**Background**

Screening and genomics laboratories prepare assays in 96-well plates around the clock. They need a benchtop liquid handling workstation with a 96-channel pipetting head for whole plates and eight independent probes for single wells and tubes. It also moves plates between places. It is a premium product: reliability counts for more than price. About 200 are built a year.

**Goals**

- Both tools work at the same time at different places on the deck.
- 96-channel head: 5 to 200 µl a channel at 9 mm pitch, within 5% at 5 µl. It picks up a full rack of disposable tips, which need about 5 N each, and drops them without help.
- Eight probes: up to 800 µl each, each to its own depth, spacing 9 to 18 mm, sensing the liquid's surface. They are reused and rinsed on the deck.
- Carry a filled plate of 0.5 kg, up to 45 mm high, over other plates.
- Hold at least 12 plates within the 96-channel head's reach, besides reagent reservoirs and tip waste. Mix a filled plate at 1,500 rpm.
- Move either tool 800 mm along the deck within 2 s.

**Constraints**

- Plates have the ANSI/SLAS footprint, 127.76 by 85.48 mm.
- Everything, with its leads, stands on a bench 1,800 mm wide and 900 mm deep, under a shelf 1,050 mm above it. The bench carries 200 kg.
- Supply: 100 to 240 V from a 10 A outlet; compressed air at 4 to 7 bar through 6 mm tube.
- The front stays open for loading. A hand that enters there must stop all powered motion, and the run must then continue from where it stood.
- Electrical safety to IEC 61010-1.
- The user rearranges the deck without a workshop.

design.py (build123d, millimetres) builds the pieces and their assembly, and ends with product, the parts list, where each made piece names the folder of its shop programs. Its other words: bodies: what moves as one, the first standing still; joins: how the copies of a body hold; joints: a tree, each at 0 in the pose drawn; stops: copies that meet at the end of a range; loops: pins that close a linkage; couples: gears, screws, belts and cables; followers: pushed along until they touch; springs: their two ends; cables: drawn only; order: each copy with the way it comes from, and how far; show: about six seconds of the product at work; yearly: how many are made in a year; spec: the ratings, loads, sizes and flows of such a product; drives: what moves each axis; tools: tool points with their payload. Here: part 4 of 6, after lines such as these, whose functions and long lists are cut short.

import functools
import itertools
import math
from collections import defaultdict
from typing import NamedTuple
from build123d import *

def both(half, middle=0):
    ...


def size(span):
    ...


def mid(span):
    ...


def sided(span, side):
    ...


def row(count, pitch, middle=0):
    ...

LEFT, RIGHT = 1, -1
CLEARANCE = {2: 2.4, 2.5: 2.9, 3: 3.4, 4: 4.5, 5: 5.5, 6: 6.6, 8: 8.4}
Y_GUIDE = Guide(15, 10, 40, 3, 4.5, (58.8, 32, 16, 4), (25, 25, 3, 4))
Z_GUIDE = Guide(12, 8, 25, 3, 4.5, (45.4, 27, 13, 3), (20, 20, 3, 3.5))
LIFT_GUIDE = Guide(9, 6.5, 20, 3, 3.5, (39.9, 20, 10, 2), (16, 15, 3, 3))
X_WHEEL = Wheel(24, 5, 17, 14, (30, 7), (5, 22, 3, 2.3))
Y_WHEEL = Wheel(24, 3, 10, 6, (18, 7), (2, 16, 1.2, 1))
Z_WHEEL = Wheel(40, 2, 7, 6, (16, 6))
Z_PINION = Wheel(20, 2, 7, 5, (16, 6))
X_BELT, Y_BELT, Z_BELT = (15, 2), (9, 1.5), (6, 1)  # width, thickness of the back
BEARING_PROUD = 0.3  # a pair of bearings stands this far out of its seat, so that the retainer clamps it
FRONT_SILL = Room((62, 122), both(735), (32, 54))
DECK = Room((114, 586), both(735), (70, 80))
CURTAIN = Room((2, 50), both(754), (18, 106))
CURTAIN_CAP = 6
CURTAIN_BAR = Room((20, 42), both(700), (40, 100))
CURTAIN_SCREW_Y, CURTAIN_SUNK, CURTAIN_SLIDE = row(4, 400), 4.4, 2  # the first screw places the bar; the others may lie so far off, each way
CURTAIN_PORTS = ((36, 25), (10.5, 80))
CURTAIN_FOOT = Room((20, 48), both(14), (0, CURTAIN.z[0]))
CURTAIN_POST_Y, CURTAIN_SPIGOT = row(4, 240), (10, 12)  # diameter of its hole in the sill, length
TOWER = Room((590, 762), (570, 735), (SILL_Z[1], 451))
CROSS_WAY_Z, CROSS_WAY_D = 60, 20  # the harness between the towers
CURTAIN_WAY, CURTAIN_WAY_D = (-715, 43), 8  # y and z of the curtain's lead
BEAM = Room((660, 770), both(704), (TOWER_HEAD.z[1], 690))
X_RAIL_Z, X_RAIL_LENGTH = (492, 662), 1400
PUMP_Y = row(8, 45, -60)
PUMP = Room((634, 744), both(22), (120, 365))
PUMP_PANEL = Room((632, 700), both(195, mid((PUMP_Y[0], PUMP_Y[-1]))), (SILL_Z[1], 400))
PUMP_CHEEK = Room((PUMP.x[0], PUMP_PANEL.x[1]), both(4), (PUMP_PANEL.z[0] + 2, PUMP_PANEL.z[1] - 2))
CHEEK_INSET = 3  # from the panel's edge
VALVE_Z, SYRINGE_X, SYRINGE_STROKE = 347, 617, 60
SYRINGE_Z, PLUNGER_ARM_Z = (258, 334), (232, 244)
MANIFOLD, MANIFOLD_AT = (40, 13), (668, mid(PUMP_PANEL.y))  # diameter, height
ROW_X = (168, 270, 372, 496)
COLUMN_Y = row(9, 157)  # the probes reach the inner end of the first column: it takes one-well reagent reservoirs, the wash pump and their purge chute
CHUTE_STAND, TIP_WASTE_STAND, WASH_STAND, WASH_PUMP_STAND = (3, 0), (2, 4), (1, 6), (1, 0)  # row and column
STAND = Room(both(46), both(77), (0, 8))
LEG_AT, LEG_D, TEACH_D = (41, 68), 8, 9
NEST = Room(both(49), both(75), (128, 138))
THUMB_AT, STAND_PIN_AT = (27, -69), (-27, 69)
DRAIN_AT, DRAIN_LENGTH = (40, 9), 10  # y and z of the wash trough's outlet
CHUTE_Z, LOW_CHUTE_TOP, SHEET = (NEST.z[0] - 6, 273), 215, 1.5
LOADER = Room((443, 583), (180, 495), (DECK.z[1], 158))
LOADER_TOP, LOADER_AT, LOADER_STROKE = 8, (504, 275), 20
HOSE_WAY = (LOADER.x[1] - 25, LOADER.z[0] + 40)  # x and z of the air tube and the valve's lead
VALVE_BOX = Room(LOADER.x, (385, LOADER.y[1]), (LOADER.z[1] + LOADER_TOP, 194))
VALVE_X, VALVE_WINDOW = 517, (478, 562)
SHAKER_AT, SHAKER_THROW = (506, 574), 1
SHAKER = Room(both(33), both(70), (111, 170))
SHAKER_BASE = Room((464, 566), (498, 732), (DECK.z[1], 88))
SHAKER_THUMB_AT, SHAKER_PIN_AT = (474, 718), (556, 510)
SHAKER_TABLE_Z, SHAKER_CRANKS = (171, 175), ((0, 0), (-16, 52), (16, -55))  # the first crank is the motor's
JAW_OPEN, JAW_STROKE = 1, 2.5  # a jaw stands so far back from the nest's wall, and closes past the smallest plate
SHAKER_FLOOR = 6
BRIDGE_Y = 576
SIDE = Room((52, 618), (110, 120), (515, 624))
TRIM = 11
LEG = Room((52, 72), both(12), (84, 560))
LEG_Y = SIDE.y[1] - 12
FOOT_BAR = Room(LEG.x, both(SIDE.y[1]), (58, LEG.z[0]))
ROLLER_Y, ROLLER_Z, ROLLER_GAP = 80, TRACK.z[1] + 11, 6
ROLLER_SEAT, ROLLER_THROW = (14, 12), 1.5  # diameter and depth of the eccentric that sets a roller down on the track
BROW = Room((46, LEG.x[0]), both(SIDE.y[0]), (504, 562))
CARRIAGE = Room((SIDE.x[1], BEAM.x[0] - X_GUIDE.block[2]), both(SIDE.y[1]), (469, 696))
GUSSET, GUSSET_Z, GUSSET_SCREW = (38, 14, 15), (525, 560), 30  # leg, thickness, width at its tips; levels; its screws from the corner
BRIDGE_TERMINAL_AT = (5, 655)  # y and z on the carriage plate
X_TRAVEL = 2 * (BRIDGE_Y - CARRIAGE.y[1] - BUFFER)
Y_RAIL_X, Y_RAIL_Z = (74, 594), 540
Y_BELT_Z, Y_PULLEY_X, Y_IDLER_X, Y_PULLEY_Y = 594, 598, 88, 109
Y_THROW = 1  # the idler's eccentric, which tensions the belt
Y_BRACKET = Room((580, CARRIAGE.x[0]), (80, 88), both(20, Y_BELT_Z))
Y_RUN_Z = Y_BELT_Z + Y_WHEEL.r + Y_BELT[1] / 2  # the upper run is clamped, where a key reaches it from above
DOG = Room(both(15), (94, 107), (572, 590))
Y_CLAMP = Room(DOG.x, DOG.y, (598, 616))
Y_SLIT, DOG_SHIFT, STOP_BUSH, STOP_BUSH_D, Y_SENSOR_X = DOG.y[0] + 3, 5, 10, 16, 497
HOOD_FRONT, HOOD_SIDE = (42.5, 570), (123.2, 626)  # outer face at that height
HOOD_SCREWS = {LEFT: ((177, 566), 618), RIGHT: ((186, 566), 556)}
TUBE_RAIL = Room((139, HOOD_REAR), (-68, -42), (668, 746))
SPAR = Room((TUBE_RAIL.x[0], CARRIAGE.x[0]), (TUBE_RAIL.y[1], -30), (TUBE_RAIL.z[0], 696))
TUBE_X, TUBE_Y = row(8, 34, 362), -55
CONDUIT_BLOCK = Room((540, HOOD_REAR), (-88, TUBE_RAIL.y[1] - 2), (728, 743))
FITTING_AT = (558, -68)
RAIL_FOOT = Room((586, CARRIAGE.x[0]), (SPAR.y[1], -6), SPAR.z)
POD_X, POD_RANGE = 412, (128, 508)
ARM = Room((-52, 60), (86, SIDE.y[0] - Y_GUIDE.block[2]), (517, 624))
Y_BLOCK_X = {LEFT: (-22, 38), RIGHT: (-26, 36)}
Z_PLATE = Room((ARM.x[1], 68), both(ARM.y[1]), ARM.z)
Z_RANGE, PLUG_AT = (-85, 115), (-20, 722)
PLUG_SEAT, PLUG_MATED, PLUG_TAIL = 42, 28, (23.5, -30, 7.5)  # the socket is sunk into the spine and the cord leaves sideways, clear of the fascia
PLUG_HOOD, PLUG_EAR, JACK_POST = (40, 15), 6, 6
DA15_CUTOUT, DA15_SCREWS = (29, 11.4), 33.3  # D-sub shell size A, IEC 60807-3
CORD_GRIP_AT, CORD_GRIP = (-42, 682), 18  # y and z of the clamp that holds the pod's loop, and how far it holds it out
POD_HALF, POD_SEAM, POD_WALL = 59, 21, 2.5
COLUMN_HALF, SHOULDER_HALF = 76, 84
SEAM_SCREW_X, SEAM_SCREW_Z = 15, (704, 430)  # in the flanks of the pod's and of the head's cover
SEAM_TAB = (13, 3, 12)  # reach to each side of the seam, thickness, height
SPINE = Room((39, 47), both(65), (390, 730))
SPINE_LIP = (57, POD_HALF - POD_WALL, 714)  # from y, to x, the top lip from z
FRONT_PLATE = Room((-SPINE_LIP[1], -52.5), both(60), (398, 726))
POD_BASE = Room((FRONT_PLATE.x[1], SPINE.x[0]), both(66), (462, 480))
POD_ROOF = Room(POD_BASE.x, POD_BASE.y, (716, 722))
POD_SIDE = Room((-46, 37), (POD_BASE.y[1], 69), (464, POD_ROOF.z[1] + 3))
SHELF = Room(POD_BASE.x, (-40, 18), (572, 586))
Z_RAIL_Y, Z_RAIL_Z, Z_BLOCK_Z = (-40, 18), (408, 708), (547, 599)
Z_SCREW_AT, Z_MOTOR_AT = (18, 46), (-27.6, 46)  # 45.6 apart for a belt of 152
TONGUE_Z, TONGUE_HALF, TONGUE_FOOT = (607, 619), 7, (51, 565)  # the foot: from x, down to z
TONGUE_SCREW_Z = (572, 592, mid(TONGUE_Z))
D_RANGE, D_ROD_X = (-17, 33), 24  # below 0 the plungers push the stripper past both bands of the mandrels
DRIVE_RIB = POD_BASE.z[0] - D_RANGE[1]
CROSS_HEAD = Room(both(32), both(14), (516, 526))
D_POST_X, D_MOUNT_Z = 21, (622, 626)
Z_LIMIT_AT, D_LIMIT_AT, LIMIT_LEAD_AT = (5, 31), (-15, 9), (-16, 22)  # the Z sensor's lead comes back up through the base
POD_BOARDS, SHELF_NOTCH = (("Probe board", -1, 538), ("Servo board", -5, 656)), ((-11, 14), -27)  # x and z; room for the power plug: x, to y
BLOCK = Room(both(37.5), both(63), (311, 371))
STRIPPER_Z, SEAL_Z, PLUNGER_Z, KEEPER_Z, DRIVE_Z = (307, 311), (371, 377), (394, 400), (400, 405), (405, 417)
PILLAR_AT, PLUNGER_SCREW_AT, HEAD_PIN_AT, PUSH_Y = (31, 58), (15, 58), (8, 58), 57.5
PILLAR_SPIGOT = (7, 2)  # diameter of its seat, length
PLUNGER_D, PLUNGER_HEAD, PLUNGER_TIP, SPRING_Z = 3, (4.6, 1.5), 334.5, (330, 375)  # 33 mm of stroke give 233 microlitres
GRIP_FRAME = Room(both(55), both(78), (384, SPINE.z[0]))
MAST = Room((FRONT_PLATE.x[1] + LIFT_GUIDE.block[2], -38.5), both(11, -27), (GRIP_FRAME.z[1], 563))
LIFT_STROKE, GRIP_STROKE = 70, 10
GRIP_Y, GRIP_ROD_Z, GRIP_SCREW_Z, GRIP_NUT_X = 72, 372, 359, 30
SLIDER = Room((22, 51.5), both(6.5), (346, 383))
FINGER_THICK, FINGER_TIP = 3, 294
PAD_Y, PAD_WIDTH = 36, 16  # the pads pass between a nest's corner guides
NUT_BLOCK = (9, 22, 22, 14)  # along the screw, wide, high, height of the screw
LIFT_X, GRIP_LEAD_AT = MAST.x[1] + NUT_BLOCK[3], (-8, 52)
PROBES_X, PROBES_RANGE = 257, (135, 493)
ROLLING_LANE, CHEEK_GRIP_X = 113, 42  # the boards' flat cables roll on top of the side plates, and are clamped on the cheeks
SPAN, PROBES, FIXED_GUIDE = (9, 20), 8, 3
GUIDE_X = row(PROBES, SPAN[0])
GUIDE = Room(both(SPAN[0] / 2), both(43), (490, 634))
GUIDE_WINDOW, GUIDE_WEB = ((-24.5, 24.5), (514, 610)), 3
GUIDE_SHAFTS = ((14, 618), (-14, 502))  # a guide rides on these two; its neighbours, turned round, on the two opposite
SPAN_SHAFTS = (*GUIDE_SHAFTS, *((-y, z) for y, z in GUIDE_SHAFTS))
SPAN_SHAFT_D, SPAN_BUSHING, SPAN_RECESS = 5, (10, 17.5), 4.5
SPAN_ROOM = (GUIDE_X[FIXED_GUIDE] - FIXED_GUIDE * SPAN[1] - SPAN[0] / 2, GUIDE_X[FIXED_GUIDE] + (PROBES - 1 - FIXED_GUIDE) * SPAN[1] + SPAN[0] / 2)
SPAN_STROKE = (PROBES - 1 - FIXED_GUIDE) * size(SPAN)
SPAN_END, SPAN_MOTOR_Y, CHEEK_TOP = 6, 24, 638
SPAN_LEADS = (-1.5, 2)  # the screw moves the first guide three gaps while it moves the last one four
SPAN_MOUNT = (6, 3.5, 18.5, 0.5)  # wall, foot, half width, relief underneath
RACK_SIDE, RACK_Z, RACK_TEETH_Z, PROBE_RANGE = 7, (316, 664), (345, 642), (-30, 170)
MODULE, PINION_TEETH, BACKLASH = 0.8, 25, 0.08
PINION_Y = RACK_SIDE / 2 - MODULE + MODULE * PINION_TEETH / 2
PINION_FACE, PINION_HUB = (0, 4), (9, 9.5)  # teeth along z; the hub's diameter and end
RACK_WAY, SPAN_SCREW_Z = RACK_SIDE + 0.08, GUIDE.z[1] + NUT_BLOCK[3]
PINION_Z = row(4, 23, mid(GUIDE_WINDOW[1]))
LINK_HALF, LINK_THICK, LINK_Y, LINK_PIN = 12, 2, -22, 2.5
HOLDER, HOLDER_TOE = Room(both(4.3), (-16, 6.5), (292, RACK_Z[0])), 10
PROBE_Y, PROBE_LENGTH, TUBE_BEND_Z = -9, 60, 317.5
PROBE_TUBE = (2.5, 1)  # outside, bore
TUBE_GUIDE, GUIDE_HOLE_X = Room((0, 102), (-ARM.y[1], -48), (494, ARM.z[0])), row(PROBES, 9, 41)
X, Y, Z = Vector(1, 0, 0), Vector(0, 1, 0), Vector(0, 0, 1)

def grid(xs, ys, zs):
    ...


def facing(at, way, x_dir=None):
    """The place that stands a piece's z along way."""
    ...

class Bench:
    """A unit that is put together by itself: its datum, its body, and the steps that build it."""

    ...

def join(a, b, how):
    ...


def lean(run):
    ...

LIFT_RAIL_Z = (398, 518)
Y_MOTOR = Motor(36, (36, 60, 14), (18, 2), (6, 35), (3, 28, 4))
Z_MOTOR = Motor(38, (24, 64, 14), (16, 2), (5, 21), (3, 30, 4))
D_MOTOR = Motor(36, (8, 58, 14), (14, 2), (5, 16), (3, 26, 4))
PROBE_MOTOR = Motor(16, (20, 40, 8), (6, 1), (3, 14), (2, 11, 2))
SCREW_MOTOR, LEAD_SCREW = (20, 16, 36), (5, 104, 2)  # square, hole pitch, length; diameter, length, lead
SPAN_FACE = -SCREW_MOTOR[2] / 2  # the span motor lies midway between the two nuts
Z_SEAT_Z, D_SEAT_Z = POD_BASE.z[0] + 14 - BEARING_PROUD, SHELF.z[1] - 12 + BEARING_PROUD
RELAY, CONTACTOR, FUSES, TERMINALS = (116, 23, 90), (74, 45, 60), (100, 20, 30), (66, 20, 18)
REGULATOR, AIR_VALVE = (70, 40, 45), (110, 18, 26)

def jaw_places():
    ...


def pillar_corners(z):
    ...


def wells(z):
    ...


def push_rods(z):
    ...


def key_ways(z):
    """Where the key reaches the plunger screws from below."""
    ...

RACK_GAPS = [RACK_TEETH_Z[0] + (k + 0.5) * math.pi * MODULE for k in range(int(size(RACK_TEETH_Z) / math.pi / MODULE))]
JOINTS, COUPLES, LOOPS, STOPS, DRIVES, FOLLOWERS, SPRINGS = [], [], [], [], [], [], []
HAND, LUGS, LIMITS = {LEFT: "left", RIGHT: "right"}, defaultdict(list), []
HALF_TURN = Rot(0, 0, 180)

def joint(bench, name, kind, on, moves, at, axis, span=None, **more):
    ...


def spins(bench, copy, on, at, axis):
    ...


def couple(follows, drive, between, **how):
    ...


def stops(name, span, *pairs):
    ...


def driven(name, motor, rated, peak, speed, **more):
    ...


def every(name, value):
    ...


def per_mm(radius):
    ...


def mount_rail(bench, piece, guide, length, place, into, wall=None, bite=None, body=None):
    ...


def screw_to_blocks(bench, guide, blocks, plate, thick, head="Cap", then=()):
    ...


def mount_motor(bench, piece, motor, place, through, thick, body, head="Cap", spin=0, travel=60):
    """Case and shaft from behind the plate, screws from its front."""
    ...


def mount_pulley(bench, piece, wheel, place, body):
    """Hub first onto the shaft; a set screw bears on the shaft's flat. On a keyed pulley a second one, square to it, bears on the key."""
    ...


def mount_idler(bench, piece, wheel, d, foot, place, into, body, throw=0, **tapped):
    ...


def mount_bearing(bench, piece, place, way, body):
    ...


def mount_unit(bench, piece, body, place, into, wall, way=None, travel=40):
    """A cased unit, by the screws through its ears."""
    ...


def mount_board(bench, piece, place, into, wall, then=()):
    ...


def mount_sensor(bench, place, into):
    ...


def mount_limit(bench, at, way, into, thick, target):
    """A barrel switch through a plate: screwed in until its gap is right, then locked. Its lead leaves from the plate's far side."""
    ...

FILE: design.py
def build_pumps(bench, sill):
    unit, sheet, (low, top) = Bench("pump frame"), PUMP.x[0] - PUMP_PANEL.x[0], PUMP_CHEEK.z
    panel, cheeks = unit.put("Pump panel"), {}
    manifold = unit.put("Manifold", Pos(*MANIFOLD_AT, PUMP_PANEL.z[1]))
    unit.screw(3, grid(MANIFOLD_AT[0], both(10, MANIFOLD_AT[1]), PUMP_PANEL.z[1]), -Z, panel, manifold, sheet, "Button")
    for side, edge in zip((RIGHT, LEFT), PUMP_PANEL.y):  # the cheeks close the panel's ends and take the pumps' weight into the sill
        face = edge - side * CHEEK_INSET
        y = face - side * PUMP_CHEEK.y[1]
        cheek = cheeks[y] = unit.put("Pump cheek", Pos(0, y, 0), side * Y)
        unit.screw(4, grid(PUMP.x[0], y, row(3, 140, mid(PUMP_CHEEK.z))), -X, panel, cheek, sheet, "Button")
        unit.screw(4, [(PUMP_CHEEK.x[1] - 12, y, top)], Z, panel, cheek, sheet, "Button")
        join(unit.put("Harness grommet", facing((mid(TOWER.x), face, CROSS_WAY_Z), side * Y), side * Y), cheek, "press")
    bench.take(unit)
    for y, cheek in cheeks.items():
        bench.screw(5, grid((645, 684), y, low), -Z, [sill, panel], cheek, 6 + sheet, bite=8)
    for k, y in enumerate(PUMP_Y, 1):
        name = f"syringe {k}"
        pump = bench.put("Pump", Pos(0, y, 0), X, 160)
        plunger = bench.put("Pump plunger", Pos(0, y, 0), body=name, too=True)
        bench.put("Syringe", facing((SYRINGE_X, y, SYRINGE_Z[1]), -Z), too=True)
        bench.screw(3, [(PUMP.x[0], y, PUMP.z[0] + 16), (PUMP.x[0], y + 18, VALVE_Z)], -X, panel, pump, PUMP.x[0] - PUMP_PANEL.x[0], "Button")
        joint(bench, name, "slide", "frame", name, (SYRINGE_X, y, mid(PLUNGER_ARM_Z)), -Z, (0, SYRINGE_STROKE))
        stops(name, (0, SYRINGE_STROKE), (plunger, pump), (plunger, pump))
        driven(name, (pump, plunger), 70, 100, 50)


def build_stand(r, c):
    """A positioner; four of them carry the purge chute, the tip waste, the wash pump and the wash trough."""
    bench = Bench(f"stand {r + 1}.{c + 1}", Pos(ROW_X[r], COLUMN_Y[c], DECK.z[1]))
    waste, floor, (low, top) = (r, c) in (CHUTE_STAND, TIP_WASTE_STAND), STAND.z[1], NEST.z
    spots = lambda z: grid(both(20), both(35), z)
    plate = bench.put("Waste ring" if waste else "Nest")
    if not waste:
        join(bench.put("Teach button"), plate, "press")
    if (r, c) == WASH_STAND:
        trough = bench.put("Wash trough", Pos(0, 0, top))
        bench.screw(4, spots(top), -Z, plate, trough, top - low, "Button", bite=10)
        bench.stud("Hose nipple", [(0, DRAIN_AT[0], top + DRAIN_AT[1])], Y, trough, 10)
    legs = bench.stud("Stand leg", grid(both(LEG_AT[0]), both(LEG_AT[1]), low), -Z, plate, top - low if waste else None)
    pump = bench.put("Wash pump", Pos(0, 0, floor), -Z, 110) if (r, c) == WASH_PUMP_STAND else None
    base = bench.put("Stand base", way=-Z)
    for leg, spot in zip(legs, grid(both(LEG_AT[0]), both(LEG_AT[1]), floor)):
        bench.screw(4, [spot], -Z, base, leg, floor, "Flush")
    if pump:
        bench.screw(4, spots(floor), -Z, base, pump, floor, "Flush")
    bench.dowel([(*STAND_PIN_AT, 0)], -Z, base, floor)
    for side in (LEFT, RIGHT) if (r, c) == CHUTE_STAND else ():  # the bag that hangs in the chute is left off
        sheets = [bench.put("Low chute", way=Y, travel=90), bench.put("Waste shield", way=Y)] if side == LEFT else [bench.put("Waste chute", HALF_TURN, -Y, 90)]
        bench.screw(3, grid(both(25), side * NEST.y[1], mid(NEST.z)), side * Y, sheets, plate, SHEET * len(sheets), "Button")
    return bench, base


def build_shaker():
    """Three equal cranks carry the table round a circle without turning it."""
    bench, (x, y), (under, over) = Bench("shaker"), SHAKER_AT, SHAKER_TABLE_Z
    case = bench.put("Shaker drive", Pos(x, y, 0))
    cranks = [bench.put("Shaker crank", Pos(x + u, y + v, 0), body=f"shaker crank {k}", too=True) for k, (u, v) in enumerate(SHAKER_CRANKS, 1)]
    table = bench.put("Shaker table", Pos(x + SHAKER_THROW, y, 0), body="shaker table", too=True)
    for name, place in zip(("side jaw", "end jaw"), jaw_places()):  # 25 N each; a plate of 0.5 kg needs 18 N at 1800 rpm
        jaw = bench.put("Shaker jaw", table.place * place, body=name, too=True)
        joint(bench, name, "slide", table.body, name, (jaw.place * Pos(-20, 0, mid(SHAKER_TABLE_Z))).position, (place * Pos(-X)).position - place.position, (0, JAW_STROKE))
        stops(name, (0, JAW_STROKE), (jaw, table), (jaw, table))
        driven(name, (table, jaw), 25, 25, 5)
    tray = bench.put("Shaker nest", Pos(x + SHAKER_THROW, y, over), body=table.body)
    bench.screw(4, grid(both(20, x + SHAKER_THROW), both(35, y), over), Z, tray, table, SHAKER_FLOOR, "Flush", wall=over - under, bite=over - under)
    plinth, base = bench.put("Shaker plinth", Pos(x, y, 0), -Z), bench.put("Shaker base", way=-Z)
    bench.screw(4, grid(both(24, x), both(58, y), SHAKER.z[0]), -Z, [base, plinth], case, SHAKER.z[0] - DECK.z[1] - 4.5, sunk=4.5, bite=9)
    bench.dowel([(*SHAKER_PIN_AT, DECK.z[1])], -Z, base, size(SHAKER_BASE.z))
    for crank, (u, v) in zip(cranks, SHAKER_CRANKS):
        joint(bench, "shaker" if crank is cranks[0] else crank.body, "hinge", "frame", crank.body, (x + u, y + v, SHAKER.z[1] - 6), Z)
        pin = [x + u + SHAKER_THROW, y + v, mid(SHAKER_TABLE_Z)]
        if crank is cranks[0]:
            spins(bench, table, crank.body, pin, Z)
        else:
            LOOPS.append({"between": [crank.body, table.body], "at": pin, "axis": [0, 0, 1]})
    driven("shaker", (case, cranks[0]), 0.05, 0.12, 10800)
    return bench, base


def build_deck():
    bench, lid = Bench("deck"), Bench("loader top")
    deck, thick, (x, y), roof = bench.put("Deck"), size(DECK.z), LOADER_AT, VALVE_BOX.z[0]
    for px, py in itertools.product(ROW_X, COLUMN_Y):  # every position takes a thumb screw and a dowel
        bench.tap(deck, 4, (px + THUMB_AT[0], py + THUMB_AT[1], DECK.z[1]), Z, 0, thick)
        bench.slip([(px + STAND_PIN_AT[0], py + STAND_PIN_AT[1], DECK.z[1])], -Z, deck, thick)
    walls = (LOADER.y[0] + 5, LOADER.y[1] - 5)
    ends = bench.puts("Loader end", [Pos(0, at, 0) for at in walls])
    for end, at in zip(ends, walls):
        bench.screw(5, grid((458, 535), at, DECK.z[1]), -Z, deck, end, thick)
    for end, face, way in zip(ends, LOADER.y, (-Y, Y)):
        join(bench.put("Harness grommet", facing((HOSE_WAY[0], face, HOSE_WAY[1]), way), way), end, "press")
    for face, way in zip(LOADER.x, (-X, X)):
        sheet = bench.put("Loader side", Pos(face - way.X * SHEET / 2, 0, 0), way)
        for end, at in zip(ends, walls):
            bench.screw(3, grid(face - way.X * SHEET, at, both(24, mid(LOADER.z))), way, sheet, end, SHEET, "Button")
    top = lid.put("Loader top")
    cylinder = lid.put("Loader cylinder", Pos(x, y, LOADER.z[1]), -Z)
    ram = lid.put("Loader ram", Pos(x, y, LOADER.z[1]), body="loader", too=True)
    lid.screw(5, grid(both(25, x), both(48, y), LOADER.z[1]), Z, top, cylinder, LOADER_TOP, "Flush")
    tray = lid.put("Loader nest", Pos(x, y, roof + 1), body="loader")
    lid.screw(4, grid(x, both(26, y), roof + 1), Z, tray, ram, 6, "Flush", bite=6)
    mount_unit(lid, "Air valve", AIR_VALVE, Pos(VALVE_X, mid(VALVE_BOX.y), roof), top, LOADER_TOP)
    bench.take(lid, Z, 70)
    for end, at in zip(ends, walls):
        bench.screw(4, grid(row(3, 43, mid(LOADER.x)), at, LOADER.z[1]), Z, top, end, LOADER_TOP, "Flush")
    covers = [bench.put("Valve box"), bench.put("Valve lid")]
    bench.screw(4, grid(both(size(LOADER.x) / 2 - 5, mid(LOADER.x)), row(3, 36, mid(VALVE_BOX.y)), roof), Z, covers[::-1], top, size(VALVE_BOX.z) + 5, "Button", wall=LOADER_TOP, bite=7)
    joint(bench, "tip loader", "slide", "frame", "loader", (x, y, LOADER.z[1] - 8), Z, (0, LOADER_STROKE))
    stops("tip loader", (0, LOADER_STROKE), (ram, cylinder), (ram, cylinder))
    # At 2.75 bar: 5 N a tip, which the Z brake (750 N) holds. The ram presses against the pod's slide, without locking rods
    driven("tip loader", (cylinder, ram), 490, 540, 40)
    return bench, deck


def build_bridge(side, x_drive):
    hand, datum = HAND[side], Pos(0, side * BRIDGE_Y, 0)
    body, rider = f"{hand} bridge", f"{hand} carriage"
    at, travel, dog = (POD_X, POD_RANGE, 0) if side == LEFT else (PROBES_X, PROBES_RANGE, DOG_SHIFT)
    bench, drive = Bench(body, datum, body), Bench(f"{hand} Y drive", datum, body)
    carriage, front, thick = bench.put("Carriage plate"), CARRIAGE.x[0], size(CARRIAGE.x)
    bench.screw(3, grid(mid(CARRIAGE.x), both(7), CARRIAGE.z[1]), Z, bench.put("X flag"), carriage, SHEET, "Button")
    buffers = {s: bench.stud("Buffer", [(mid(CARRIAGE.x), s * CARRIAGE.y[1], 640)], s * Y, carriage)[0] for s in HAND}
    mount_unit(bench, "Terminal block", TERMINALS, facing((front, *BRIDGE_TERMINAL_AT), -X), carriage, None)
    foot = bench.put("Rail foot", way=-X) if side == RIGHT else None
    if foot:
        bench.screw(4, grid(front, both(5.5, mid(RAIL_FOOT.y) - 0.5), both(8, mid(RAIL_FOOT.z))), X, carriage, foot, thick - 4.5, sunk=4.5, bite=9)
    else:
        bench.stud("Cord grip", [(front, *CORD_GRIP_AT)], -X, carriage, thick)
    plates, legs, blocks = {}, {}, {}
    for s in HAND:
        flank, inward, face = Bench(f"{body} {HAND[s]} flank", datum, body), -s * Y, s * SIDE.y[0]
        plate = plates[s] = flank.put("Belt side plate" if s == LEFT else "Sensor side plate")
        mount_rail(flank, "Y rail", Y_GUIDE, size(Y_RAIL_X), facing((mid(Y_RAIL_X), face, Y_RAIL_Z), inward), plate, bite=5)
        blocks[s] = [flank.put("Y block", facing((at + x, face, Y_RAIL_Z), inward), X, Y_RAIL_X[1] - at - x + 40, rider) for x in Y_BLOCK_X[side]]
        if s == LEFT:
            idler = mount_idler(flank, "Y idler", Y_WHEEL, 4, 1, facing((Y_IDLER_X, face - Y_WHEEL.width - 3, Y_BELT_Z), Y), plate, f"{hand} Y idler", Y_THROW, bite=5)
            seat = Vector(Y_PULLEY_X, face, Y_BELT_Z)  # the motor's shaft runs in a bearing beyond the pulley
            flank.hole(plate, "ream", 12.99, seat, Y, 5.5)
            join(mount_bearing(flank, "Y bearing", facing(seat, Y), inward, f"{hand} Y pulley"), plate, "press")
        else:
            spots = grid([x + dog + k * (DOG.x[1] + STOP_BUSH_D / 2) for x, k in zip(travel, (-1, 1))], face, mid(DOG.z))
            bushes = flank.puts("Stop bush", [facing(p, inward) for p in spots], way=inward)
            flank.screw(4, spots, inward, [], plate, STOP_BUSH, bite=6)
            mount_sensor(flank, facing((Y_SENSOR_X, face, DOG.z[1] + 3), inward, Z), plate)
        trim = flank.put("Trim", Pos(0, s * mid(SIDE.y), 0), (X - Z).normalized())
        flank.screw(3, grid(row(3, 205, 335), s * mid(SIDE.y), SIDE.z[0]), -Z, trim, plate, TRIM - 4, sunk=4)
        legs[s] = flank.put("Leg", Pos(0, LEG_Y, 0) if s == LEFT else Pos(2 * mid(LEG.x), -LEG_Y, 0) * HALF_TURN, inward)
        flank.screw(4, grid(mid(LEG.x), face, (503, 525, 548)), inward, legs[s], plate, 7, sunk=SIDE.y[0] - LEG_Y - LEG.y[0] - 7, bite=5)
        flank.dowel([(front, s * mid(SIDE.y), 552)], X, plate)
        bench.take(flank, -X, 60)
        bench.slip([(front, s * mid(SIDE.y), 552)], X, carriage, thick)
        bench.screw(4, grid(front, s * mid(SIDE.y), (523, 577, 614)), X, carriage, plate, thick - 4.5, sunk=4.5, bite=9)
        for z in GUSSET_Z:  # the side plate's root edge and the gussets' seats are masked from the paint
            gusset = bench.put("Gusset", Pos(front, face, z) * Rot(0, 0, 180 if s == LEFT else 90), (inward - X).normalized(), 30)
            bench.screw(5, [(front, face - s * GUSSET_SCREW, z)], X, carriage, gusset, thick - 5.5, sunk=5.5)
            bench.screw(5, [(front - GUSSET_SCREW, face, z)], -inward, plate, gusset, size(SIDE.y), "Flush")
    bracket = drive.put("Y motor bracket")
    motor = mount_motor(drive, "Y motor", Y_MOTOR, facing((Y_PULLEY_X, Y_BRACKET.y[0], Y_BELT_Z), Y), bracket, size(Y_BRACKET.y), f"{hand} Y pulley")
    wheel = mount_pulley(drive, "Y pulley", Y_WHEEL, facing((Y_PULLEY_X, Y_PULLEY_Y, Y_BELT_Z), -Y), f"{hand} Y pulley")
    bench.take(drive, path=[[0, -8, 0], [-60, 0, 0], [0, 0, 60]])
    bench.screw(4, grid(front, mid(Y_BRACKET.y), both(16, Y_BELT_Z)), X, carriage, bracket, thick - 4.5, sunk=4.5, bite=5)
    band = bench.put("Y belt", facing((Y_IDLER_X, Y_PULLEY_Y - 1 - Y_WHEEL.width / 2, Y_BELT_Z), Y), in_place="wound")
    clamp = bench.put("Y clamp", Pos(at + dog, 0, 0), -Y, body=rider)  # it joins the belt's ends before the arm is hung
    for x in both(4, at + dog):  # the belt pulls by its teeth; these keep its ends in the grooves
        bench.grub(3, 6, (x, mid((Y_SLIT, Y_CLAMP.y[1])), Y_RUN_Z + Y_BELT[1] / 2), Z, clamp, Y_CLAMP.z[1] - Y_RUN_Z - Y_BELT[1] / 2)
    brow = bench.put("Brow", way=-X)
    for s in HAND:
        bench.screw(4, grid(LEG.x[0], s * (SIDE.y[0] - 6), (514, 537)), -X, brow, legs[s], size(BROW.x), "Flush", bite=6)
    bar = bench.put("Foot bar", way=-Z)
    for s in HAND:
        bench.screw(6, grid(mid(LEG.x), s * LEG_Y, LEG.z[0]), -Z, bar, legs[s], 13, sunk=size(FOOT_BAR.z) - 13)
    rollers = []
    for s in HAND:
        spot = Vector(LEG.x[1], s * ROLLER_Y, ROLLER_Z)
        centre, (d, deep) = spot + Y * ROLLER_THROW, ROLLER_SEAT
        bench.hole(bar, "ream", d, centre, -X, deep)
        spacer = bench.put("Roller spacer", facing(centre, X), X)
        bench.grub(5, 8, centre - X * deep / 2 + Z * (d - 0.03) / 2, Z, bar, FOOT_BAR.z[1] - ROLLER_Z - (d - 0.03) / 2)
        rollers.append(bench.put("Roller", facing(spot + X * ROLLER_GAP, X), X, body=f"{body} {HAND[s]} roller"))
        bench.put("Roller inner ring", facing(spot + X * ROLLER_GAP, X), too=True)
        bench.screw(8, [spot + X * ROLLER_GAP], X, [], spacer, 7, wall=ROLLER_GAP + deep, bite=13)
    x_motor, x_wheel, x_band, x_clamp = x_drive
    span = (0, X_TRAVEL)  # as far as the other bridge, when that is parked
    raised = {"after": every("probe", 150)} if side == RIGHT else {}  # the probes rise over the labware before bridge or pod travels
    joint(bench, f"{hand} X", "slide", "frame", body, (BEAM.x[0] - 12, 0, X_RAIL_Z[0]), -side * Y, span, **raised)
    driven(f"{hand} X", x_motor, 150, 330, 600)
    couple(x_wheel.body, f"{hand} X", (x_wheel, x_clamp), belt=x_band.name, ratio=-X_WHEEL.per_mm)
    for roller, s in zip(rollers, HAND):
        spins(bench, roller, body, (LEG.x[1] + ROLLER_GAP + 3.5, s * ROLLER_Y, ROLLER_Z), X)
    joint(bench, f"{hand} Y", "slide", body, rider, (at, SIDE.y[0] - 7, Y_RAIL_Z), X, [x - at for x in travel], **raised)
    driven(f"{hand} Y", motor, 80, 180, 500)
    spins(bench, wheel, body, (Y_PULLEY_X, Y_PULLEY_Y - 6, Y_BELT_Z), Y)
    spins(bench, idler, body, (Y_IDLER_X, Y_PULLEY_Y - 6, Y_BELT_Z), Y)
    couple(idler.body, wheel.body, (idler, wheel), belt=band.name)
    return bench, dict(carriage=carriage, buffers=buffers, rollers=rollers, plates=plates, blocks=blocks, bushes=bushes, wheel=wheel, band=band, clamp=clamp, foot=foot)


def hang_arms(side, bridge):
    """The two plates that ride on a bridge's Y blocks: one is screwed to the belt's clamp, the other carries the stop dog."""
    hand = HAND[side]
    at, travel, shift = (POD_X, POD_RANGE, 0) if side == LEFT else (PROBES_X, PROBES_RANGE, DOG_SHIFT)
    datum, body, arms = Pos(at, side * BRIDGE_Y, 0), f"{hand} carriage", {}
    bench = Bench(body, datum, body)
    bench.steps = WORLD.steps
    for s in HAND:
        unit, inward = Bench(f"{body} {HAND[s]} arm", datum, body), -s * Y
        arms[s] = unit.put(("Clamp" if s == LEFT else "Dog") + (" arm" if side == LEFT else " cheek"))
        lug = bridge["clamp"] if s == LEFT else unit.put("Y dog", Pos(shift, 0, 0), s * Y)
        if s == RIGHT:
            unit.screw(3, grid(both(9, shift), s * ARM.y[1], DOG.z[0] + 4), inward, arms[s], lug, 4.5, sunk=3.5, bite=6)
        if side == RIGHT:
            unit.stud("Cord grip", [(CHEEK_GRIP_X, s * mid(ARM.y), CHEEK_TOP)], Z, arms[s])
        if side == RIGHT and s == RIGHT:
            guide = unit.put("Tube guide", way=-Z)
            unit.screw(3, grid((12, 66), s * mid(ARM.y), ARM.z[0]), -Z, guide, arms[s], 10, sunk=size(TUBE_GUIDE.z) - 10)
        bench.take(unit, path=[list(inward * 30), [0, 0, 220]])
        screw_to_blocks(bench, Y_GUIDE, bridge["blocks"][s], arms[s], size(ARM.y))
        if s == LEFT:
            bench.screw(3, grid(both(9, shift), ARM.y[1], Y_CLAMP.z[1] - 4), inward, arms[s], lug, 4.5, sunk=3.5, bite=6)
            couple(bridge["wheel"].body, f"{hand} Y", (bridge["wheel"], lug), belt=bridge["band"].name, ratio=Y_WHEEL.per_mm)
        else:
            stops(f"{hand} Y", [x - at for x in travel], *((lug, bush) for bush in bridge["bushes"]))
    return bench, arms


def build_head(datum):
    bench, moving = Bench("head", datum, "pod"), Bench("plunger set", datum, "plungers")
    block = bench.put("Head block")
    for mandrel in bench.puts("Mandrel", [Pos(p) for p in wells(BLOCK.z[0])], way=-Z, travel=10):
        join(mandrel, block, "press")
    pins = [(s * HEAD_PIN_AT[0], s * HEAD_PIN_AT[1], BLOCK.z[1]) for s in HAND]
    bench.dowel(pins, Z, block)
    bench.puts("Plunger seal", [Pos(p) for p in wells(BLOCK.z[1] - 0.65)], travel=5)
    seals = bench.put("Seal plate")
    bench.slip(pins, Z, seals, size(SEAL_Z))
    bench.screw(3, grid(both(23), both(PILLAR_AT[1]), SEAL_Z[0]), Z, seals, block, size(SEAL_Z), "Flush")
    springs = bench.puts("Stripper spring", [Pos(p) for p in push_rods(SPRING_Z[0])], travel=50)
    rods = bench.puts("Push rod", [Pos(p) for p in push_rods(STRIPPER_Z[1])], travel=75, body="stripper")
    stripper = bench.put("Stripper plate", way=-Z, travel=25, body="stripper")
    for copy, spot, spring in zip(rods, push_rods(STRIPPER_Z[1]), springs):
        bench.screw(3, [spot], -Z, stripper, copy, size(STRIPPER_Z), "Flush")
        ends = [[round(v, 2) for v in (datum * Pos(spot.X, spot.Y, z)).position] for z in SPRING_Z]
        SPRINGS.append({"copy": spring.name, "from": ["pod", ends[0]], "to": ["stripper", ends[1]]})
    plate = moving.put("Plunger plate")
    moving.puts("Plunger", [Pos(p) for p in wells(PLUNGER_Z[1] + PLUNGER_HEAD[1])], travel=70)
    lid = Bench("padded keeper", datum, "plungers")
    keeper = lid.put("Plunger keeper")
    join(lid.put("Plunger mat", way=-Z), keeper, "glue")
    moving.take(lid)
    moving.screw(3, grid(both(7.5), both(PILLAR_AT[1]), KEEPER_Z[0]), Z, keeper, plate, size(KEEPER_Z), "Flush", wall=size(PLUNGER_Z), bite=5)
    bench.take(moving, Z, 65)
    joint(bench, "stripper", "slide", "pod", "stripper", (0, PUSH_Y, 330), Z, (D_RANGE[0], 0))
    FOLLOWERS.append({"joint": "stripper", "between": [rods[0].name, plate.name], "toward": 1})
    return bench, block, seals, plate, keeper


def build_gripper(datum):
    """A motor and screw at each end of the fingers, run in step by their encoders, so that the fingers close square."""
    bench = Bench("gripper", datum, "gripper")
    frame, sliders = bench.put("Gripper frame"), defaultdict(list)
    fingers = {1: "rear finger", -1: "front finger"}
    for s in HAND:
        unit, y, nuts = Bench(f"gripper {HAND[s]} side", datum, "gripper"), s * GRIP_Y, {}
        hanger = unit.put("Hanger", Pos(0, y, 0) * (Pos() if s == LEFT else HALF_TURN))
        guide = unit.put("Finger rod", facing((-SLIDER.x[1], y, GRIP_ROD_Z), X), X, 70)
        join(guide, hanger, "press")
        motor = unit.put("Grip motor", Pos(0, y, GRIP_SCREW_Z) * (Pos() if s == LEFT else HALF_TURN), s * Y)
        screw = unit.put("Grip screw", facing((0, y, GRIP_SCREW_Z), X), body=f"{HAND[s]} grip screw", too=True)
        unit.screw(2.5, grid(both(7), y - s * 5, GRIP_SCREW_Z - 11), -s * Y, hanger, motor, 3, "Flush")
        for end, body in fingers.items():
            jaw = Bench(f"{body} {HAND[s]} drive", datum, body)
            slider = jaw.put("Slider", Pos(0, y, 0) * (Pos() if end > 0 else HALF_TURN))
            bush = jaw.put("Finger bushing", facing((end * SLIDER.x[1], y, GRIP_ROD_Z), -end * X), end * X, 35)
            nuts[end] = jaw.put("Grip nut", facing((end * GRIP_NUT_X, y, GRIP_SCREW_Z), end * X), end * X, 25)  # the grip draws it against the floor of its pocket
            for copy in (bush, nuts[end]):
                join(copy, slider, "press")
            unit.take(jaw, end * X, 35)
            sliders[end].append((slider, y))
            (head,) = unit.screw(3, [(end * SLIDER.x[1], y, GRIP_ROD_Z)], end * X, [], guide, 0)
            if s == LEFT:
                stops("grip" if end > 0 else body, (0, GRIP_STROKE), (bush, head), (slider, hanger))
        bench.take(unit, -Z)
        bench.screw(3, grid(both(7), y, GRIP_FRAME.z[0]), Z, frame, hanger, size(GRIP_FRAME.z), "Flush", bite=4)
        spins(bench, screw, "gripper", (0, y, GRIP_SCREW_Z), X)
        couple(screw.body, "grip", (screw, nuts[1]), ratio=360, unit=True)
        if s == LEFT:
            couple("front finger", screw.body, (nuts[-1], screw), ratio=1 / 360, unit=True)
        driven("grip", (motor, screw), 15, 25, 2.5)
    for end, body in fingers.items():
        turn = Pos() if end > 0 else HALF_TURN
        finger = bench.put("Finger", turn, end * X, 20, body)
        for slider, y in sliders[end]:
            bench.screw(2.5, grid(end * SLIDER.x[1], y, (SLIDER.z[0] + 5, SLIDER.z[1] - 3)), end * X, finger, slider, FINGER_THICK, "Flush")
        for pad in bench.puts("Finger pad", [turn * Pos(0, y, 0) for y in both(PAD_Y)], way=-end * X, travel=10, body=body):
            join(pad, finger, "glue")
        joint(bench, "grip" if end > 0 else body, "slide", "gripper", body, (end * mid(SLIDER.x), GRIP_Y, GRIP_ROD_Z), -end * X, (0, GRIP_STROKE))
    return bench, frame

def build_pod():
    datum, rider = Pos(POD_X, BRIDGE_Y, 0), "left carriage"
    unit = lambda name, body="pod": Bench(name, datum, body)
    bench, (zx, zy), (inner, seat), (low, top) = unit("multichannel pod"), Z_SCREW_AT, SPINE.x, POD_BASE.z
    spine = bench.put("Spine")
    for y in Z_RAIL_Y:
        mount_rail(bench, "Z rail", Z_GUIDE, size(Z_RAIL_Z), facing((seat, y, mid(Z_RAIL_Z)), X, Z), spine, size(SPINE.x), 6.5)

    floor = unit("pod base")
    base = floor.put("Pod base")
    for bush in floor.puts("Ball bushing", [Pos(x, 0, low) for x in both(D_ROD_X)]):
        join(bush, base, "glue")  # retaining compound
    for z in (Z_SEAT_Z - 7, Z_SEAT_Z - 14):
        mount_bearing(floor, "Z bearing", Pos(zx, zy, z), -Z, "Z screw")
    slant, grip = Pos(zx, zy, low) * Rot(0, 0, -45), 3 + BEARING_PROUD
    floor.screw(3, [(slant * Pos(x, 0, 0)).position for x in both(14.5)], -Z, floor.put("Z retainer", slant * Pos(0, 0, -grip), -Z), base, grip, "Flush")
    pillars, spigot = floor.puts("Pillar", [Pos(p) for p in pillar_corners(SEAL_Z[1])], way=-Z), PILLAR_SPIGOT[1]
    for pillar, spot in zip(pillars, pillar_corners(low + spigot)):
        floor.screw(4, [spot], Z, base, pillar, top - low - spigot - 6, sunk=6, bite=10)
    mount_limit(floor, (*Z_LIMIT_AT, top), Z, base, top - low, TONGUE_Z[0] - Z_RANGE[1])
    bench.take(floor, -X)
    bench.screw(4, grid(inner, (-52, -12, 29.5), mid(POD_BASE.z)), X, spine, base, size(SPINE.x), "Flush")

    nut_set = unit("Z screw set", rider)  # neither ball nut ever leaves its screw
    z_screw = nut_set.put("Z ball screw", Pos(zx, zy, Z_SEAT_Z), body="Z screw")
    z_nut = nut_set.put("Z ball nut", Pos(zx, zy, TONGUE_Z[1]), too=True)
    tongue = nut_set.put("Tongue", way=-Z, travel=180)
    nut_set.screw(3, grid(zx, both(15, zy), TONGUE_Z[1]), -Z, tongue, z_nut, size(TONGUE_Z), bite=8)
    bench.take(nut_set, path=[[0, 0, 27], [-120, 0, 0]])
    bench.put("Z lock nut", facing((zx, zy, low - BEARING_PROUD), -Z), -Z, 12, "Z screw")

    ram = unit("D screw set", "plungers")
    d_screw = ram.put("D ball screw", Pos(0, 0, D_SEAT_Z), body="D screw")
    d_nut = ram.put("D ball nut", Pos(0, 0, CROSS_HEAD.z[1]), too=True)
    cross = ram.put("Cross head", way=-Z)
    ram.screw(3, grid(0, both(10.5), CROSS_HEAD.z[1]), Z, d_nut, cross, 5, wall=size(CROSS_HEAD.z), bite=7)
    rods = ram.puts("D rod", [Pos(x, 0, DRIVE_RIB) for x in both(D_ROD_X)], way=-Z)
    for copy, x in zip(rods, both(D_ROD_X)):
        ram.screw(4, [(x, 0, CROSS_HEAD.z[0])], Z, cross, copy, size(CROSS_HEAD.z))

    lift, mast_y = unit("mast", "gripper"), mid(MAST.y)
    mast = lift.put("Mast")
    mount_rail(lift, "Lift rail", LIFT_GUIDE, size(LIFT_RAIL_Z), facing((MAST.x[0], mast_y, mid(LIFT_RAIL_Z)), -X, Z), mast, size(MAST.x), 4)
    lift_block = lift.put("Lift block", facing((MAST.x[0], mast_y, LIFT_RAIL_Z[0] + 25), -X, Z), Z, 170, "pod")
    nut_z = top + LIFT_STROKE + NUT_BLOCK[0] / 2
    lift_nut = lift.put("Lead nut", facing((MAST.x[1], mast_y, nut_z), X, Z), X)
    lift.screw(2.5, grid(MAST.x[1], both(8, mast_y), nut_z), X, lift_nut, mast, 6, wall=size(MAST.x), bite=4)
    bench.take(lift, -X)

    middle, shelf_top = unit("shelf"), SHELF.z[1]
    shelf = middle.put("Shelf")
    for z in (D_SEAT_Z, D_SEAT_Z + 6):
        mount_bearing(middle, "D bearing", Pos(0, 0, z), Z, "D screw")
    middle.screw(2.5, grid(0, both(12), shelf_top), Z, middle.put("D retainer", Pos(0, 0, shelf_top + BEARING_PROUD) * Rot(0, 0, 90)), shelf, grip, "Flush")
    posts = middle.puts("Motor post", [Pos(x, 0, shelf_top) for x in both(D_POST_X)])
    for post, x in zip(posts, both(D_POST_X)):
        middle.screw(3, [(x, 0, shelf_top)], -Z, shelf, post, 10, sunk=size(SHELF.z) - 10)
    lift_motor = middle.put("Screw motor", facing((LIFT_X, mast_y, shelf_top), -Z), Z, 110)
    lift_screw = middle.put("Lead screw", facing((LIFT_X, mast_y, shelf_top), -Z), body="lift screw", too=True)
    middle.screw(2, grid(both(8, LIFT_X), both(8, mast_y), shelf_top), -Z, shelf, lift_motor, 8, sunk=size(SHELF.z) - 8)
    mount_limit(middle, (*D_LIMIT_AT, SHELF.z[0]), -Z, shelf, size(SHELF.z), CROSS_HEAD.z[1] + D_RANGE[1])
    middle.take(ram, -Z, 110)
    middle.put("D lock nut", Pos(0, 0, shelf_top + BEARING_PROUD), Z, 40, "D screw")
    coupling = middle.put("D coupling", Pos(0, 0, D_MOUNT_Z[0] - 25), body="D screw")
    crown = unit("D motor")
    d_plate = crown.put("D motor plate")
    d_motor = mount_motor(crown, "D motor", D_MOTOR, facing((0, 0, D_MOUNT_Z[1]), -Z), d_plate, size(D_MOUNT_Z), "D screw")
    middle.take(crown)
    for post, x in zip(posts, both(D_POST_X)):
        middle.screw(3, [(x, 0, D_MOUNT_Z[0])], Z, d_plate, post, size(D_MOUNT_Z))
    for axle in (d_screw, d_motor[1]):
        join(coupling, axle, "clamp")
    bench.take(middle, Z, 320)
    bench.screw(4, grid(inner, (-26, -12), mid(SHELF.z)), X, spine, shelf, size(SPINE.x), "Flush")
    drive_plate = bench.put("Drive plate", way=-Z, travel=60, body="plungers")
    for copy, x in zip(rods, both(D_ROD_X)):
        bench.screw(4, [(x, 0, DRIVE_RIB)], -Z, drive_plate, copy, 12, sunk=DRIVE_RIB - DRIVE_Z[0] - 12)

    attic, (under, over) = unit("pod roof"), POD_ROOF.z
    roof = attic.put("Pod roof")
    z_motor = mount_motor(attic, "Z motor", Z_MOTOR, Pos(*Z_MOTOR_AT, under), [], over - under, "Z motor", "Button")
    join(mount_bearing(attic, "Top bearing", Pos(zx, zy, over - 5), Z, "Z screw"), roof, "press")
    bench.take(attic, Z, 140)
    bench.screw(3, grid(inner, (-48, 22), mid(POD_ROOF.z)), X, spine, roof, 10, sunk=SPINE_LIP[1] - inner - 10)
    outlet = bench.put("Pod socket", Pos(PLUG_SEAT, *PLUG_AT), X)
    jacks = bench.stud("Jack post", grid(PLUG_SEAT, both(DA15_SCREWS / 2, PLUG_AT[0]), PLUG_AT[1]), X, spine, PLUG_SEAT - inner, outlet, 1)
    brim = over + 16
    small = mount_pulley(bench, "Z motor pulley", Z_PINION, facing((*Z_MOTOR_AT, brim), -Z), "Z motor")
    large = mount_pulley(bench, "Z pulley", Z_WHEEL, facing((zx, zy, brim), -Z), "Z screw")
    band = bench.put("Z belt", Pos(zx, zy, brim - 1 - Z_WHEEL.width / 2) * HALF_TURN, in_place="wound")
    blocks = [copy for z in Z_BLOCK_Z[::-1] for copy in bench.puts("Z block", [facing((seat, y, z), X, Z) for y in Z_RAIL_Y], way=-Z, travel=z - SPINE.z[0] + 30, body=rider)]

    front, face, thick = bench.put("Front plate", way=-X), FRONT_PLATE.x[1], size(FRONT_PLATE.x)
    for plate, ys, z in ((base, (-52, 0, 50), mid(POD_BASE.z)), (shelf, (-10, 10), mid(SHELF.z)), (roof, (-48, 15), mid(POD_ROOF.z))):
        bench.screw(3, grid(face, ys, z), -X, front, plate, thick, "Flush")
    screw_to_blocks(bench, LIFT_GUIDE, [lift_block], front, thick, "Flush")
    for s in HAND:
        wall, y, thick = unit(f"pod {HAND[s]} side"), s * POD_SIDE.y[0], size(POD_SIDE.y)
        sheet = wall.put("Pod side", Pos(0, s * mid(POD_SIDE.y), 0))
        for piece, x, z in POD_BOARDS if s == RIGHT else ():
            mount_board(wall, piece, facing((x, y, z), Y, Z), sheet, thick)
        bench.take(wall, s * Y, 30)
        bench.screw(3, grid((-20, 18), y, mid(POD_BASE.z)), s * Y, sheet, base, thick, "Button", bite=5)
        bench.screw(3, grid((-6, 30), y, mid(POD_ROOF.z)), s * Y, sheet, roof, thick, "Button", bite=5)

    head, block, seals, plunger_plate, keeper = build_head(datum)
    bench.take(head, -Z)
    for pillar, spot in zip(pillars, pillar_corners(SEAL_Z[1] - spigot)):
        bench.screw(4, [spot], -Z, block, pillar, SEAL_Z[1] - spigot - BLOCK.z[0], bite=11)
    bench.screw(3, key_ways(DRIVE_Z[0]), -Z, [plunger_plate, keeper], drive_plate, DRIVE_Z[0] - PLUNGER_Z[0], bite=9)
    bench.steps[-1]["travel"] = 115
    gripper, frame = build_gripper(datum)
    bench.take(gripper, -Z, 110)
    bench.screw(3, grid(-47, both(6, mast_y), GRIP_FRAME.z[1]), -Z, frame, mast, size(GRIP_FRAME.z), "Flush", wall=7, bite=6)

    covers = {}
    for piece, end, levels in (("Pod front cover", -1, (452, 580, 708)), ("Head front cover", -1, (406, 428)), ("Pod rear cover", 1, (452, 580, 700)), ("Head rear cover", 1, (400, 428))):
        shell, upper = unit(piece.lower()) if end > 0 else bench, piece.startswith("Pod")
        cover = covers[end, upper] = shell.put(piece, way=end * X, travel=90)
        flank, level = (COLUMN_HALF if upper else SHOULDER_HALF) - POD_WALL, SEAM_SCREW_Z[not upper]
        if end > 0:
            tabs = {s: shell.put("Seam tab", Pos(POD_SEAM, s * flank, level) * Rot(0 if s == LEFT else 180, 0, 0), -s * Y, 10) for s in HAND}
            bench.take(shell, X, 90)
            for s, tab in tabs.items():
                join(tab, cover, "glue")
                spot = (SEAM_SCREW_X, s * (flank - lean(POD_SEAM - SEAM_SCREW_X)), level)
                bench.screw(3, [spot], s * Y, covers[-1, upper], tab, POD_WALL - 0.1, "Flush", sunk=0.2, wall=SEAM_TAB[1])
                bench.hole(covers[-1, upper], "drill", CLEARANCE[3], Vector(spot) + s * Y * (POD_WALL + 0.1), -s * Y, POD_WALL + 0.6)  # right through the leaning flank
        into, y, wall = (front, 52, size(FRONT_PLATE.x)) if end < 0 else (spine, SPINE_LIP[0] + 4, None)
        bench.screw(3, grid(end * SPINE_LIP[1], both(y), levels), end * X, cover, into, POD_WALL, "Flush", wall=wall, bite=wall or 6)
    plug = bench.put("Pod plug", Pos(PLUG_SEAT, *PLUG_AT), X)
    for post, spot in zip(jacks, grid(PLUG_SEAT + 1 + JACK_POST, both(DA15_SCREWS / 2, PLUG_AT[0]), PLUG_AT[1])):
        bench.screw(3, [spot], X, plug, post, PLUG_EAR, bite=4)
    pins, heel = grid(Z_PLATE.x[0], zy, [mid(pair) for pair in itertools.pairwise(TONGUE_SCREW_Z)]), Z_PLATE.x[0] - TONGUE_FOOT[0]
    bench.dowel(pins, X, tongue)
    plate = bench.put("Z plate", way=X, body=rider)
    bench.slip(pins, X, plate, size(Z_PLATE.x))
    screw_to_blocks(bench, Z_GUIDE, blocks, plate, size(Z_PLATE.x))
    for z in TONGUE_SCREW_Z:
        bench.screw(6, [(Z_PLATE.x[0], zy, z)], X, plate, tongue, size(Z_PLATE.x), "Flush", wall=heel if z < TONGUE_Z[0] else None)

    joint(bench, "pod Z", "slide", rider, "pod", (seat + 6, Z_RAIL_Y[0], mid(Z_BLOCK_Z)), Z, Z_RANGE)
    stops("pod Z", Z_RANGE, (tongue, spine), (tongue, spine))
    spins(bench, z_screw, "pod", (zx, zy, low + 7), Z)
    spins(bench, small, "pod", (*Z_MOTOR_AT, under - 5), Z)
    couple("Z screw", "pod Z", (z_screw, z_nut), ratio=360 / 5, unit=True)
    couple("Z motor", "Z screw", (small, large), belt=band.name)
    driven("pod Z", z_motor, 300, 700, 150, brake=True)
    joint(bench, "dispense", "slide", "pod", "plungers", (D_ROD_X, 0, mid(POD_BASE.z)), Z, D_RANGE)
    stops("dispense", D_RANGE, (plunger_plate, seals), (drive_plate, base))
    spins(bench, d_screw, "pod", (0, 0, D_SEAT_Z + 6), Z)
    couple("D screw", "dispense", (d_screw, d_nut), ratio=-360 / 2, unit=True)
    driven("dispense", d_motor, 500, 1100, 30)
    joint(bench, "gripper lift", "slide", "pod", "gripper", (MAST.x[0] - 4, mast_y, LIFT_RAIL_Z[0] + 25), -Z, (0, LIFT_STROKE))
    stops("gripper lift", (0, LIFT_STROKE), (frame, spine), (lift_nut, base))
    spins(bench, lift_screw, "pod", (LIFT_X, mast_y, shelf_top + 5), Z)
    couple("lift screw", "gripper lift", (lift_screw, lift_nut), ratio=360 / LEAD_SCREW[2], unit=True)
    driven("gripper lift", (lift_motor, lift_screw), 25, 50, 40)
    return bench, plate


def build_probe(datum, k):
    """One guide with its rack, servo and probe. The servos lie four high on both sides of the row and point to its middle."""
    x, s, a, z = GUIDE_X[k], (LEFT, RIGHT)[k % 2], 1 if k < PROBES / 2 else -1, PINION_Z[k // 2]
    body, name, wheel = "right carriage" if k == FIXED_GUIDE else f"guide {k + 1}", f"probe {k + 1}", f"pinion {k + 1}"
    bench, servo = Bench(f"channel {k + 1}", datum, body), Bench(f"servo {k + 1}", datum, body)
    stand = Pos(x, 0, 0) * (Pos() if s == LEFT else HALF_TURN)
    guide = bench.put("Fixed guide" if k == FIXED_GUIDE else "Probe guide", stand)
    if k != FIXED_GUIDE:
        for bush in bench.puts("Span bushing", [stand * facing((-SPAN_BUSHING[1] / 2, *at), X) for at in GUIDE_SHAFTS], way=X, travel=20):
            join(bush, guide, "glue")  # retaining compound
    rack = bench.put("Rack", stand, Z, 330, name)
    (head,) = bench.screw(5, [(x, 0, RACK_Z[1])], Z, [], rack, 0, bite=6)
    holder = bench.put("Probe holder", Pos(x, 0, 0), -Z, body=name)
    bench.screw(3, [(x, 0, RACK_Z[0])], -Z, holder, rack, 10, sunk=size(HOLDER.z) - 10)
    needle = Bench(f"needle {k + 1}", datum, name)
    probe = needle.put("Probe", Pos(x, PROBE_Y, HOLDER.z[0]))
    join(needle.put("Probe contact", Pos(x, PROBE_Y, HOLDER.z[0]), -Z, PROBE_LENGTH + 2), probe, "crimp")
    bench.take(needle, -Z, 20)  # up to the contact's sleeve
    bench.grub(3, 5, (x, PROBE_Y - PROBE_TUBE[0] / 2, HOLDER.z[0] + HOLDER_TOE / 2), -Y, holder, PROBE_Y - PROBE_TUBE[0] / 2 - HOLDER.y[0], PROBE_TUBE[0] + 0.2)
    place, radius = facing((x + a * (GUIDE_WEB / 2 + 3), s * PINION_Y, z), -a * X, s * Y), MODULE * PINION_TEETH / 2
    spin = 180 + a * s * math.degrees(min((gap - z for gap in RACK_GAPS), key=abs) / radius)
    tab = servo.put("Motor tab", place)
    motor = mount_motor(servo, "Probe motor", PROBE_MOTOR, place, tab, 3, wheel, "Flush", spin)
    seat = place * Rot(0, 0, spin) * Pos(0, 0, 3.5)
    pinion = servo.put("Pinion", seat, -a * X, 20, wheel)
    servo.grub(2, 3, (seat * Pos(1, 0, mid((PINION_FACE[1], PINION_HUB[1])))).position, (seat * Pos(X)).position - seat.position, pinion, PINION_HUB[0] / 2 - 1)
    bench.take(servo, a * X, 30)
    bench.screw(2.5, grid(x + a * GUIDE_WEB / 2, sided((30, 38), s), z), a * X, tab, guide, 3, "Flush", wall=GUIDE_WEB, bite=3)
    joint(bench, name, "slide", body, name, (x, 0, GUIDE.z[0] + 12), Z, PROBE_RANGE)
    stops(name, PROBE_RANGE, (head, guide), (holder, guide))
    spins(bench, pinion, body, (place * Pos(0, 0, -5)).position, -a * X)
    couple(wheel, name, (pinion, rack), ratio=a * s * per_mm(radius))
    driven(name, motor, 20, 35, 300, brake=True)
    return bench, guide


def build_probe_pod():
    datum, body = Pos(PROBES_X, -BRIDGE_Y, 0), "right carriage"
    bench, top = Bench("probe pod", datum, body), GUIDE.z[1]
    shafts = bench.puts("Span shaft", [facing((SPAN_ROOM[0] - SPAN_RECESS, y, z), X) for y, z in SPAN_SHAFTS])
    guides = []
    for k in range(PROBES):
        unit, guide = build_probe(datum, k)
        bench.take(unit, X, 190)
        guides.append(guide)
    fixed, last, x = guides[FIXED_GUIDE], guides[-1], GUIDE_X[FIXED_GUIDE]
    for (y, z), way, edge in zip(GUIDE_SHAFTS, (Z, -Z), GUIDE.z[::-1]):
        tip = Vector(x, (LEFT, RIGHT)[FIXED_GUIDE % 2] * y, z) + way * SPAN_SHAFT_D / 2
        bench.grub(3, 6, tip, way, fixed, abs(edge - tip.Z))
    ends = {}
    for end, piece in ((-1, "Span front"), (1, "Span rear")):
        ends[end] = bench.put(piece, way=end * X)
        for copy, (y, z) in zip(shafts, SPAN_SHAFTS):
            bench.screw(3, [(SPAN_ROOM[end > 0] + end * SPAN_RECESS, y, z)], end * X, ends[end], copy, SPAN_END - SPAN_RECESS, "Button")
    angle, links = math.degrees(math.acos(SPAN[0] / 2 / LINK_HALF)), {}
    for level, (piece, lean_to) in enumerate((("Lower link", 1), ("Upper link", -1))):
        z = top + 0.1 + level * (LINK_THICK + 0.1)
        links[level] = [bench.put(piece, Pos(gx, LINK_Y, z) * Rot(0, 0, lean_to * angle), body=f"{piece.lower()} {k + 1}", too=k > 0) for k, gx in enumerate(GUIDE_X)]
        for copy, guide, gx in zip(links[level], guides, GUIDE_X):
            spins(bench, copy, guide.body, (gx, LINK_Y, z + 1), Z)
    heads, reach = top + 2 * LINK_THICK + 0.3, LINK_HALF * math.sin(math.radians(angle))
    for k, (guide, gx) in enumerate(zip(guides, GUIDE_X)):
        join(bench.put("Centre pin", Pos(gx, LINK_Y, heads), travel=12, body=guide.body, too=k > 0), guide, "press")
    for k in range(PROBES - 1):
        for lower, upper, y in ((links[0][k], links[1][k + 1], reach), (links[0][k + 1], links[1][k], -reach)):
            at = Pos(GUIDE_X[k] + SPAN[0] / 2, LINK_Y + y, heads)
            join(bench.put("End pin", at, body=lower.body, too=True), lower, "press")
            LOOPS.append({"between": [lower.body, upper.body], "at": list((datum * at).position - Z), "axis": [0, 0, 1]})
    # The screw places both end guides, so that the links only share out the gaps between them and the fixed guide: their play cannot add up
    drive, (wall, foot, *_) = Bench("span drive", datum, body), SPAN_MOUNT
    mount = drive.put("Span motor mount")
    motor = drive.put("Span motor", facing((SPAN_FACE, SPAN_MOTOR_Y, SPAN_SCREW_Z), -X), X, 70)
    screw = drive.put("Span screw", facing((SPAN_FACE, SPAN_MOTOR_Y, SPAN_SCREW_Z), -X), body="span screw", too=True)
    drive.screw(2, grid(SPAN_FACE, both(8, SPAN_MOTOR_Y), both(8, SPAN_SCREW_Z)), -X, mount, motor, wall, "Flush")
    nuts = {k: drive.put("Span nut", Pos(GUIDE_X[k], SPAN_MOTOR_Y, top), way, 60, guides[k].body) for k, way in ((0, -X), (-1, X))}
    bench.take(drive)
    bench.screw(2.5, grid(x, both(15, SPAN_MOTOR_Y), top), Z, mount, fixed, foot, bite=4.5)
    for k, nut in nuts.items():
        bench.screw(2.5, grid(GUIDE_X[k], both(8, SPAN_MOTOR_Y), top), Z, nut, guides[k], 6, bite=4)
    for k, guide in enumerate(guides):
        if guide is not fixed:
            y, z = GUIDE_SHAFTS[0]
            joint(bench, "span" if guide is last else guide.body, "slide", body, guide.body, (GUIDE_X[k], (LEFT, RIGHT)[k % 2] * y, z), X, (0, SPAN_STROKE) if guide is last else None)
    stops("span", (0, SPAN_STROKE), (last, guides[-2]), (last, ends[1]))
    spins(bench, screw, body, (0, SPAN_MOTOR_Y, SPAN_SCREW_Z), X)
    couple("span screw", "span", (screw, nuts[-1]), ratio=-360 / SPAN_LEADS[1], unit=True)
    couple(guides[0].body, "span screw", (nuts[0], screw), ratio=-SPAN_LEADS[0] / 360, unit=True)
    driven("span", (motor, screw), 25, 50, 40)
    return bench, ends


def fit_hood(side, bridge):
    body = f"{HAND[side]} bridge"
    bench, (xs, z) = Bench(body, Pos(0, side * BRIDGE_Y, 0), body), HOOD_SCREWS[side]
    bench.steps = WORLD.steps
    pads = {s: [] for s in HAND}
    if side == RIGHT:
        unit, wall = Bench("tube rail", bench.datum, body), TUBE_RAIL.y[1]
        spar, rail = unit.put("Rail spar"), unit.put("Tube rail", way=-Y)
        unit.screw(3, grid(row(4, 125, mid(TUBE_RAIL.x) - 15), wall, mid(SPAR.z)), -Y, rail, spar, 2, "Button")
        spots = grid(TUBE_X, TUBE_Y, TUBE_RAIL.z[1])
        for tie, spot in zip(unit.puts("Tube tie", [Pos(p) for p in spots], travel=10), spots):
            unit.hole(rail, "drill", 4, spot, -Z, 2)
            join(tie, rail, "snap")
        block = unit.put("Conduit block", way=-Y)
        unit.screw(4, grid(both(12, mid(CONDUIT_BLOCK.x)), wall - 2, mid(CONDUIT_BLOCK.z)), Y, [spar, rail], block, size(SPAR.y) + 2, bite=11)
        unit.stud("Conduit fitting", [(*FITTING_AT, CONDUIT_BLOCK.z[1])], Z, block, size(CONDUIT_BLOCK.z))
        bench.take(unit, path=[[-30, -5, 0], [0, 0, 140]])
        bench.screw(6, grid(both(7.5, mid(RAIL_FOOT.x) - 1), SPAR.y[1], mid(SPAR.z)), Y, bridge["foot"], spar, size(RAIL_FOOT.y), wall=size(SPAR.y), bite=11)
        for s in HAND:
            pads[s] = bench.puts("Hood pad", [facing(p, s * Y) for p in grid(xs, s * SIDE.y[1], z)], way=s * Y, travel=5)
            for pad in pads[s]:
                join(pad, bridge["plates"][s], "glue")
    cover = bench.put(f"{HAND[side].title()} hood", travel=300)
    grip = round(HOOD_SIDE[0] - lean(z - HOOD_SIDE[1]) - SIDE.y[1] - 0.2, 1)
    for s in HAND:
        for k, spot in enumerate(grid(xs, s * SIDE.y[1], z)):
            bench.screw(4, [spot], s * Y, [cover, *pads[s][k:k + 1]], bridge["plates"][s], grip, "Button", sunk=0.6, bite=5.6)


def build_curtain():
    bench = Bench("curtain")
    housing = bench.put("Curtain housing")
    light = bench.put("Curtain bar", way=Y, travel=1480)
    bench.screw(4, grid(CURTAIN_BAR.x[1], CURTAIN_SCREW_Y, mid(CURTAIN_BAR.z)), X, housing, light, CURTAIN.x[1] - CURTAIN_BAR.x[1] - CURTAIN_SUNK, sunk=CURTAIN_SUNK)
    join(bench.put("Curtain window"), housing, "glue")
    for side in HAND:
        cap = bench.put("Curtain cap", Pos(0, side * (CURTAIN.y[1] + CURTAIN_CAP / 2), 0), side * Y)
        bench.screw(3, [(x, side * CURTAIN.y[1], z) for x, z in CURTAIN_PORTS], side * Y, cap, housing, CURTAIN_CAP, "Button")
        y = side * (CURTAIN.y[1] + CURTAIN_CAP - CURTAIN_FOOT.y[1])
        foot = bench.put("Curtain foot", Pos(0, y, 0), -Z)
        bench.screw(4, grid(both(7, mid(CURTAIN_FOOT.x)), y - side * 7, CURTAIN.z[0]), -Z, foot, housing, 10, sunk=size(CURTAIN_FOOT.z) - 10, bite=6)
    bench.hole(housing, "drill", 8, (CURTAIN.x[1], *CURTAIN_WAY), -X, 8)
    bench.stud("Curtain spacer", grid(CURTAIN.x[1], CURTAIN_POST_Y, mid(FRONT_SILL.z)), X, housing, CURTAIN.x[1] - CURTAIN_BAR.x[1])
    return bench


WORLD = Bench("workstation")
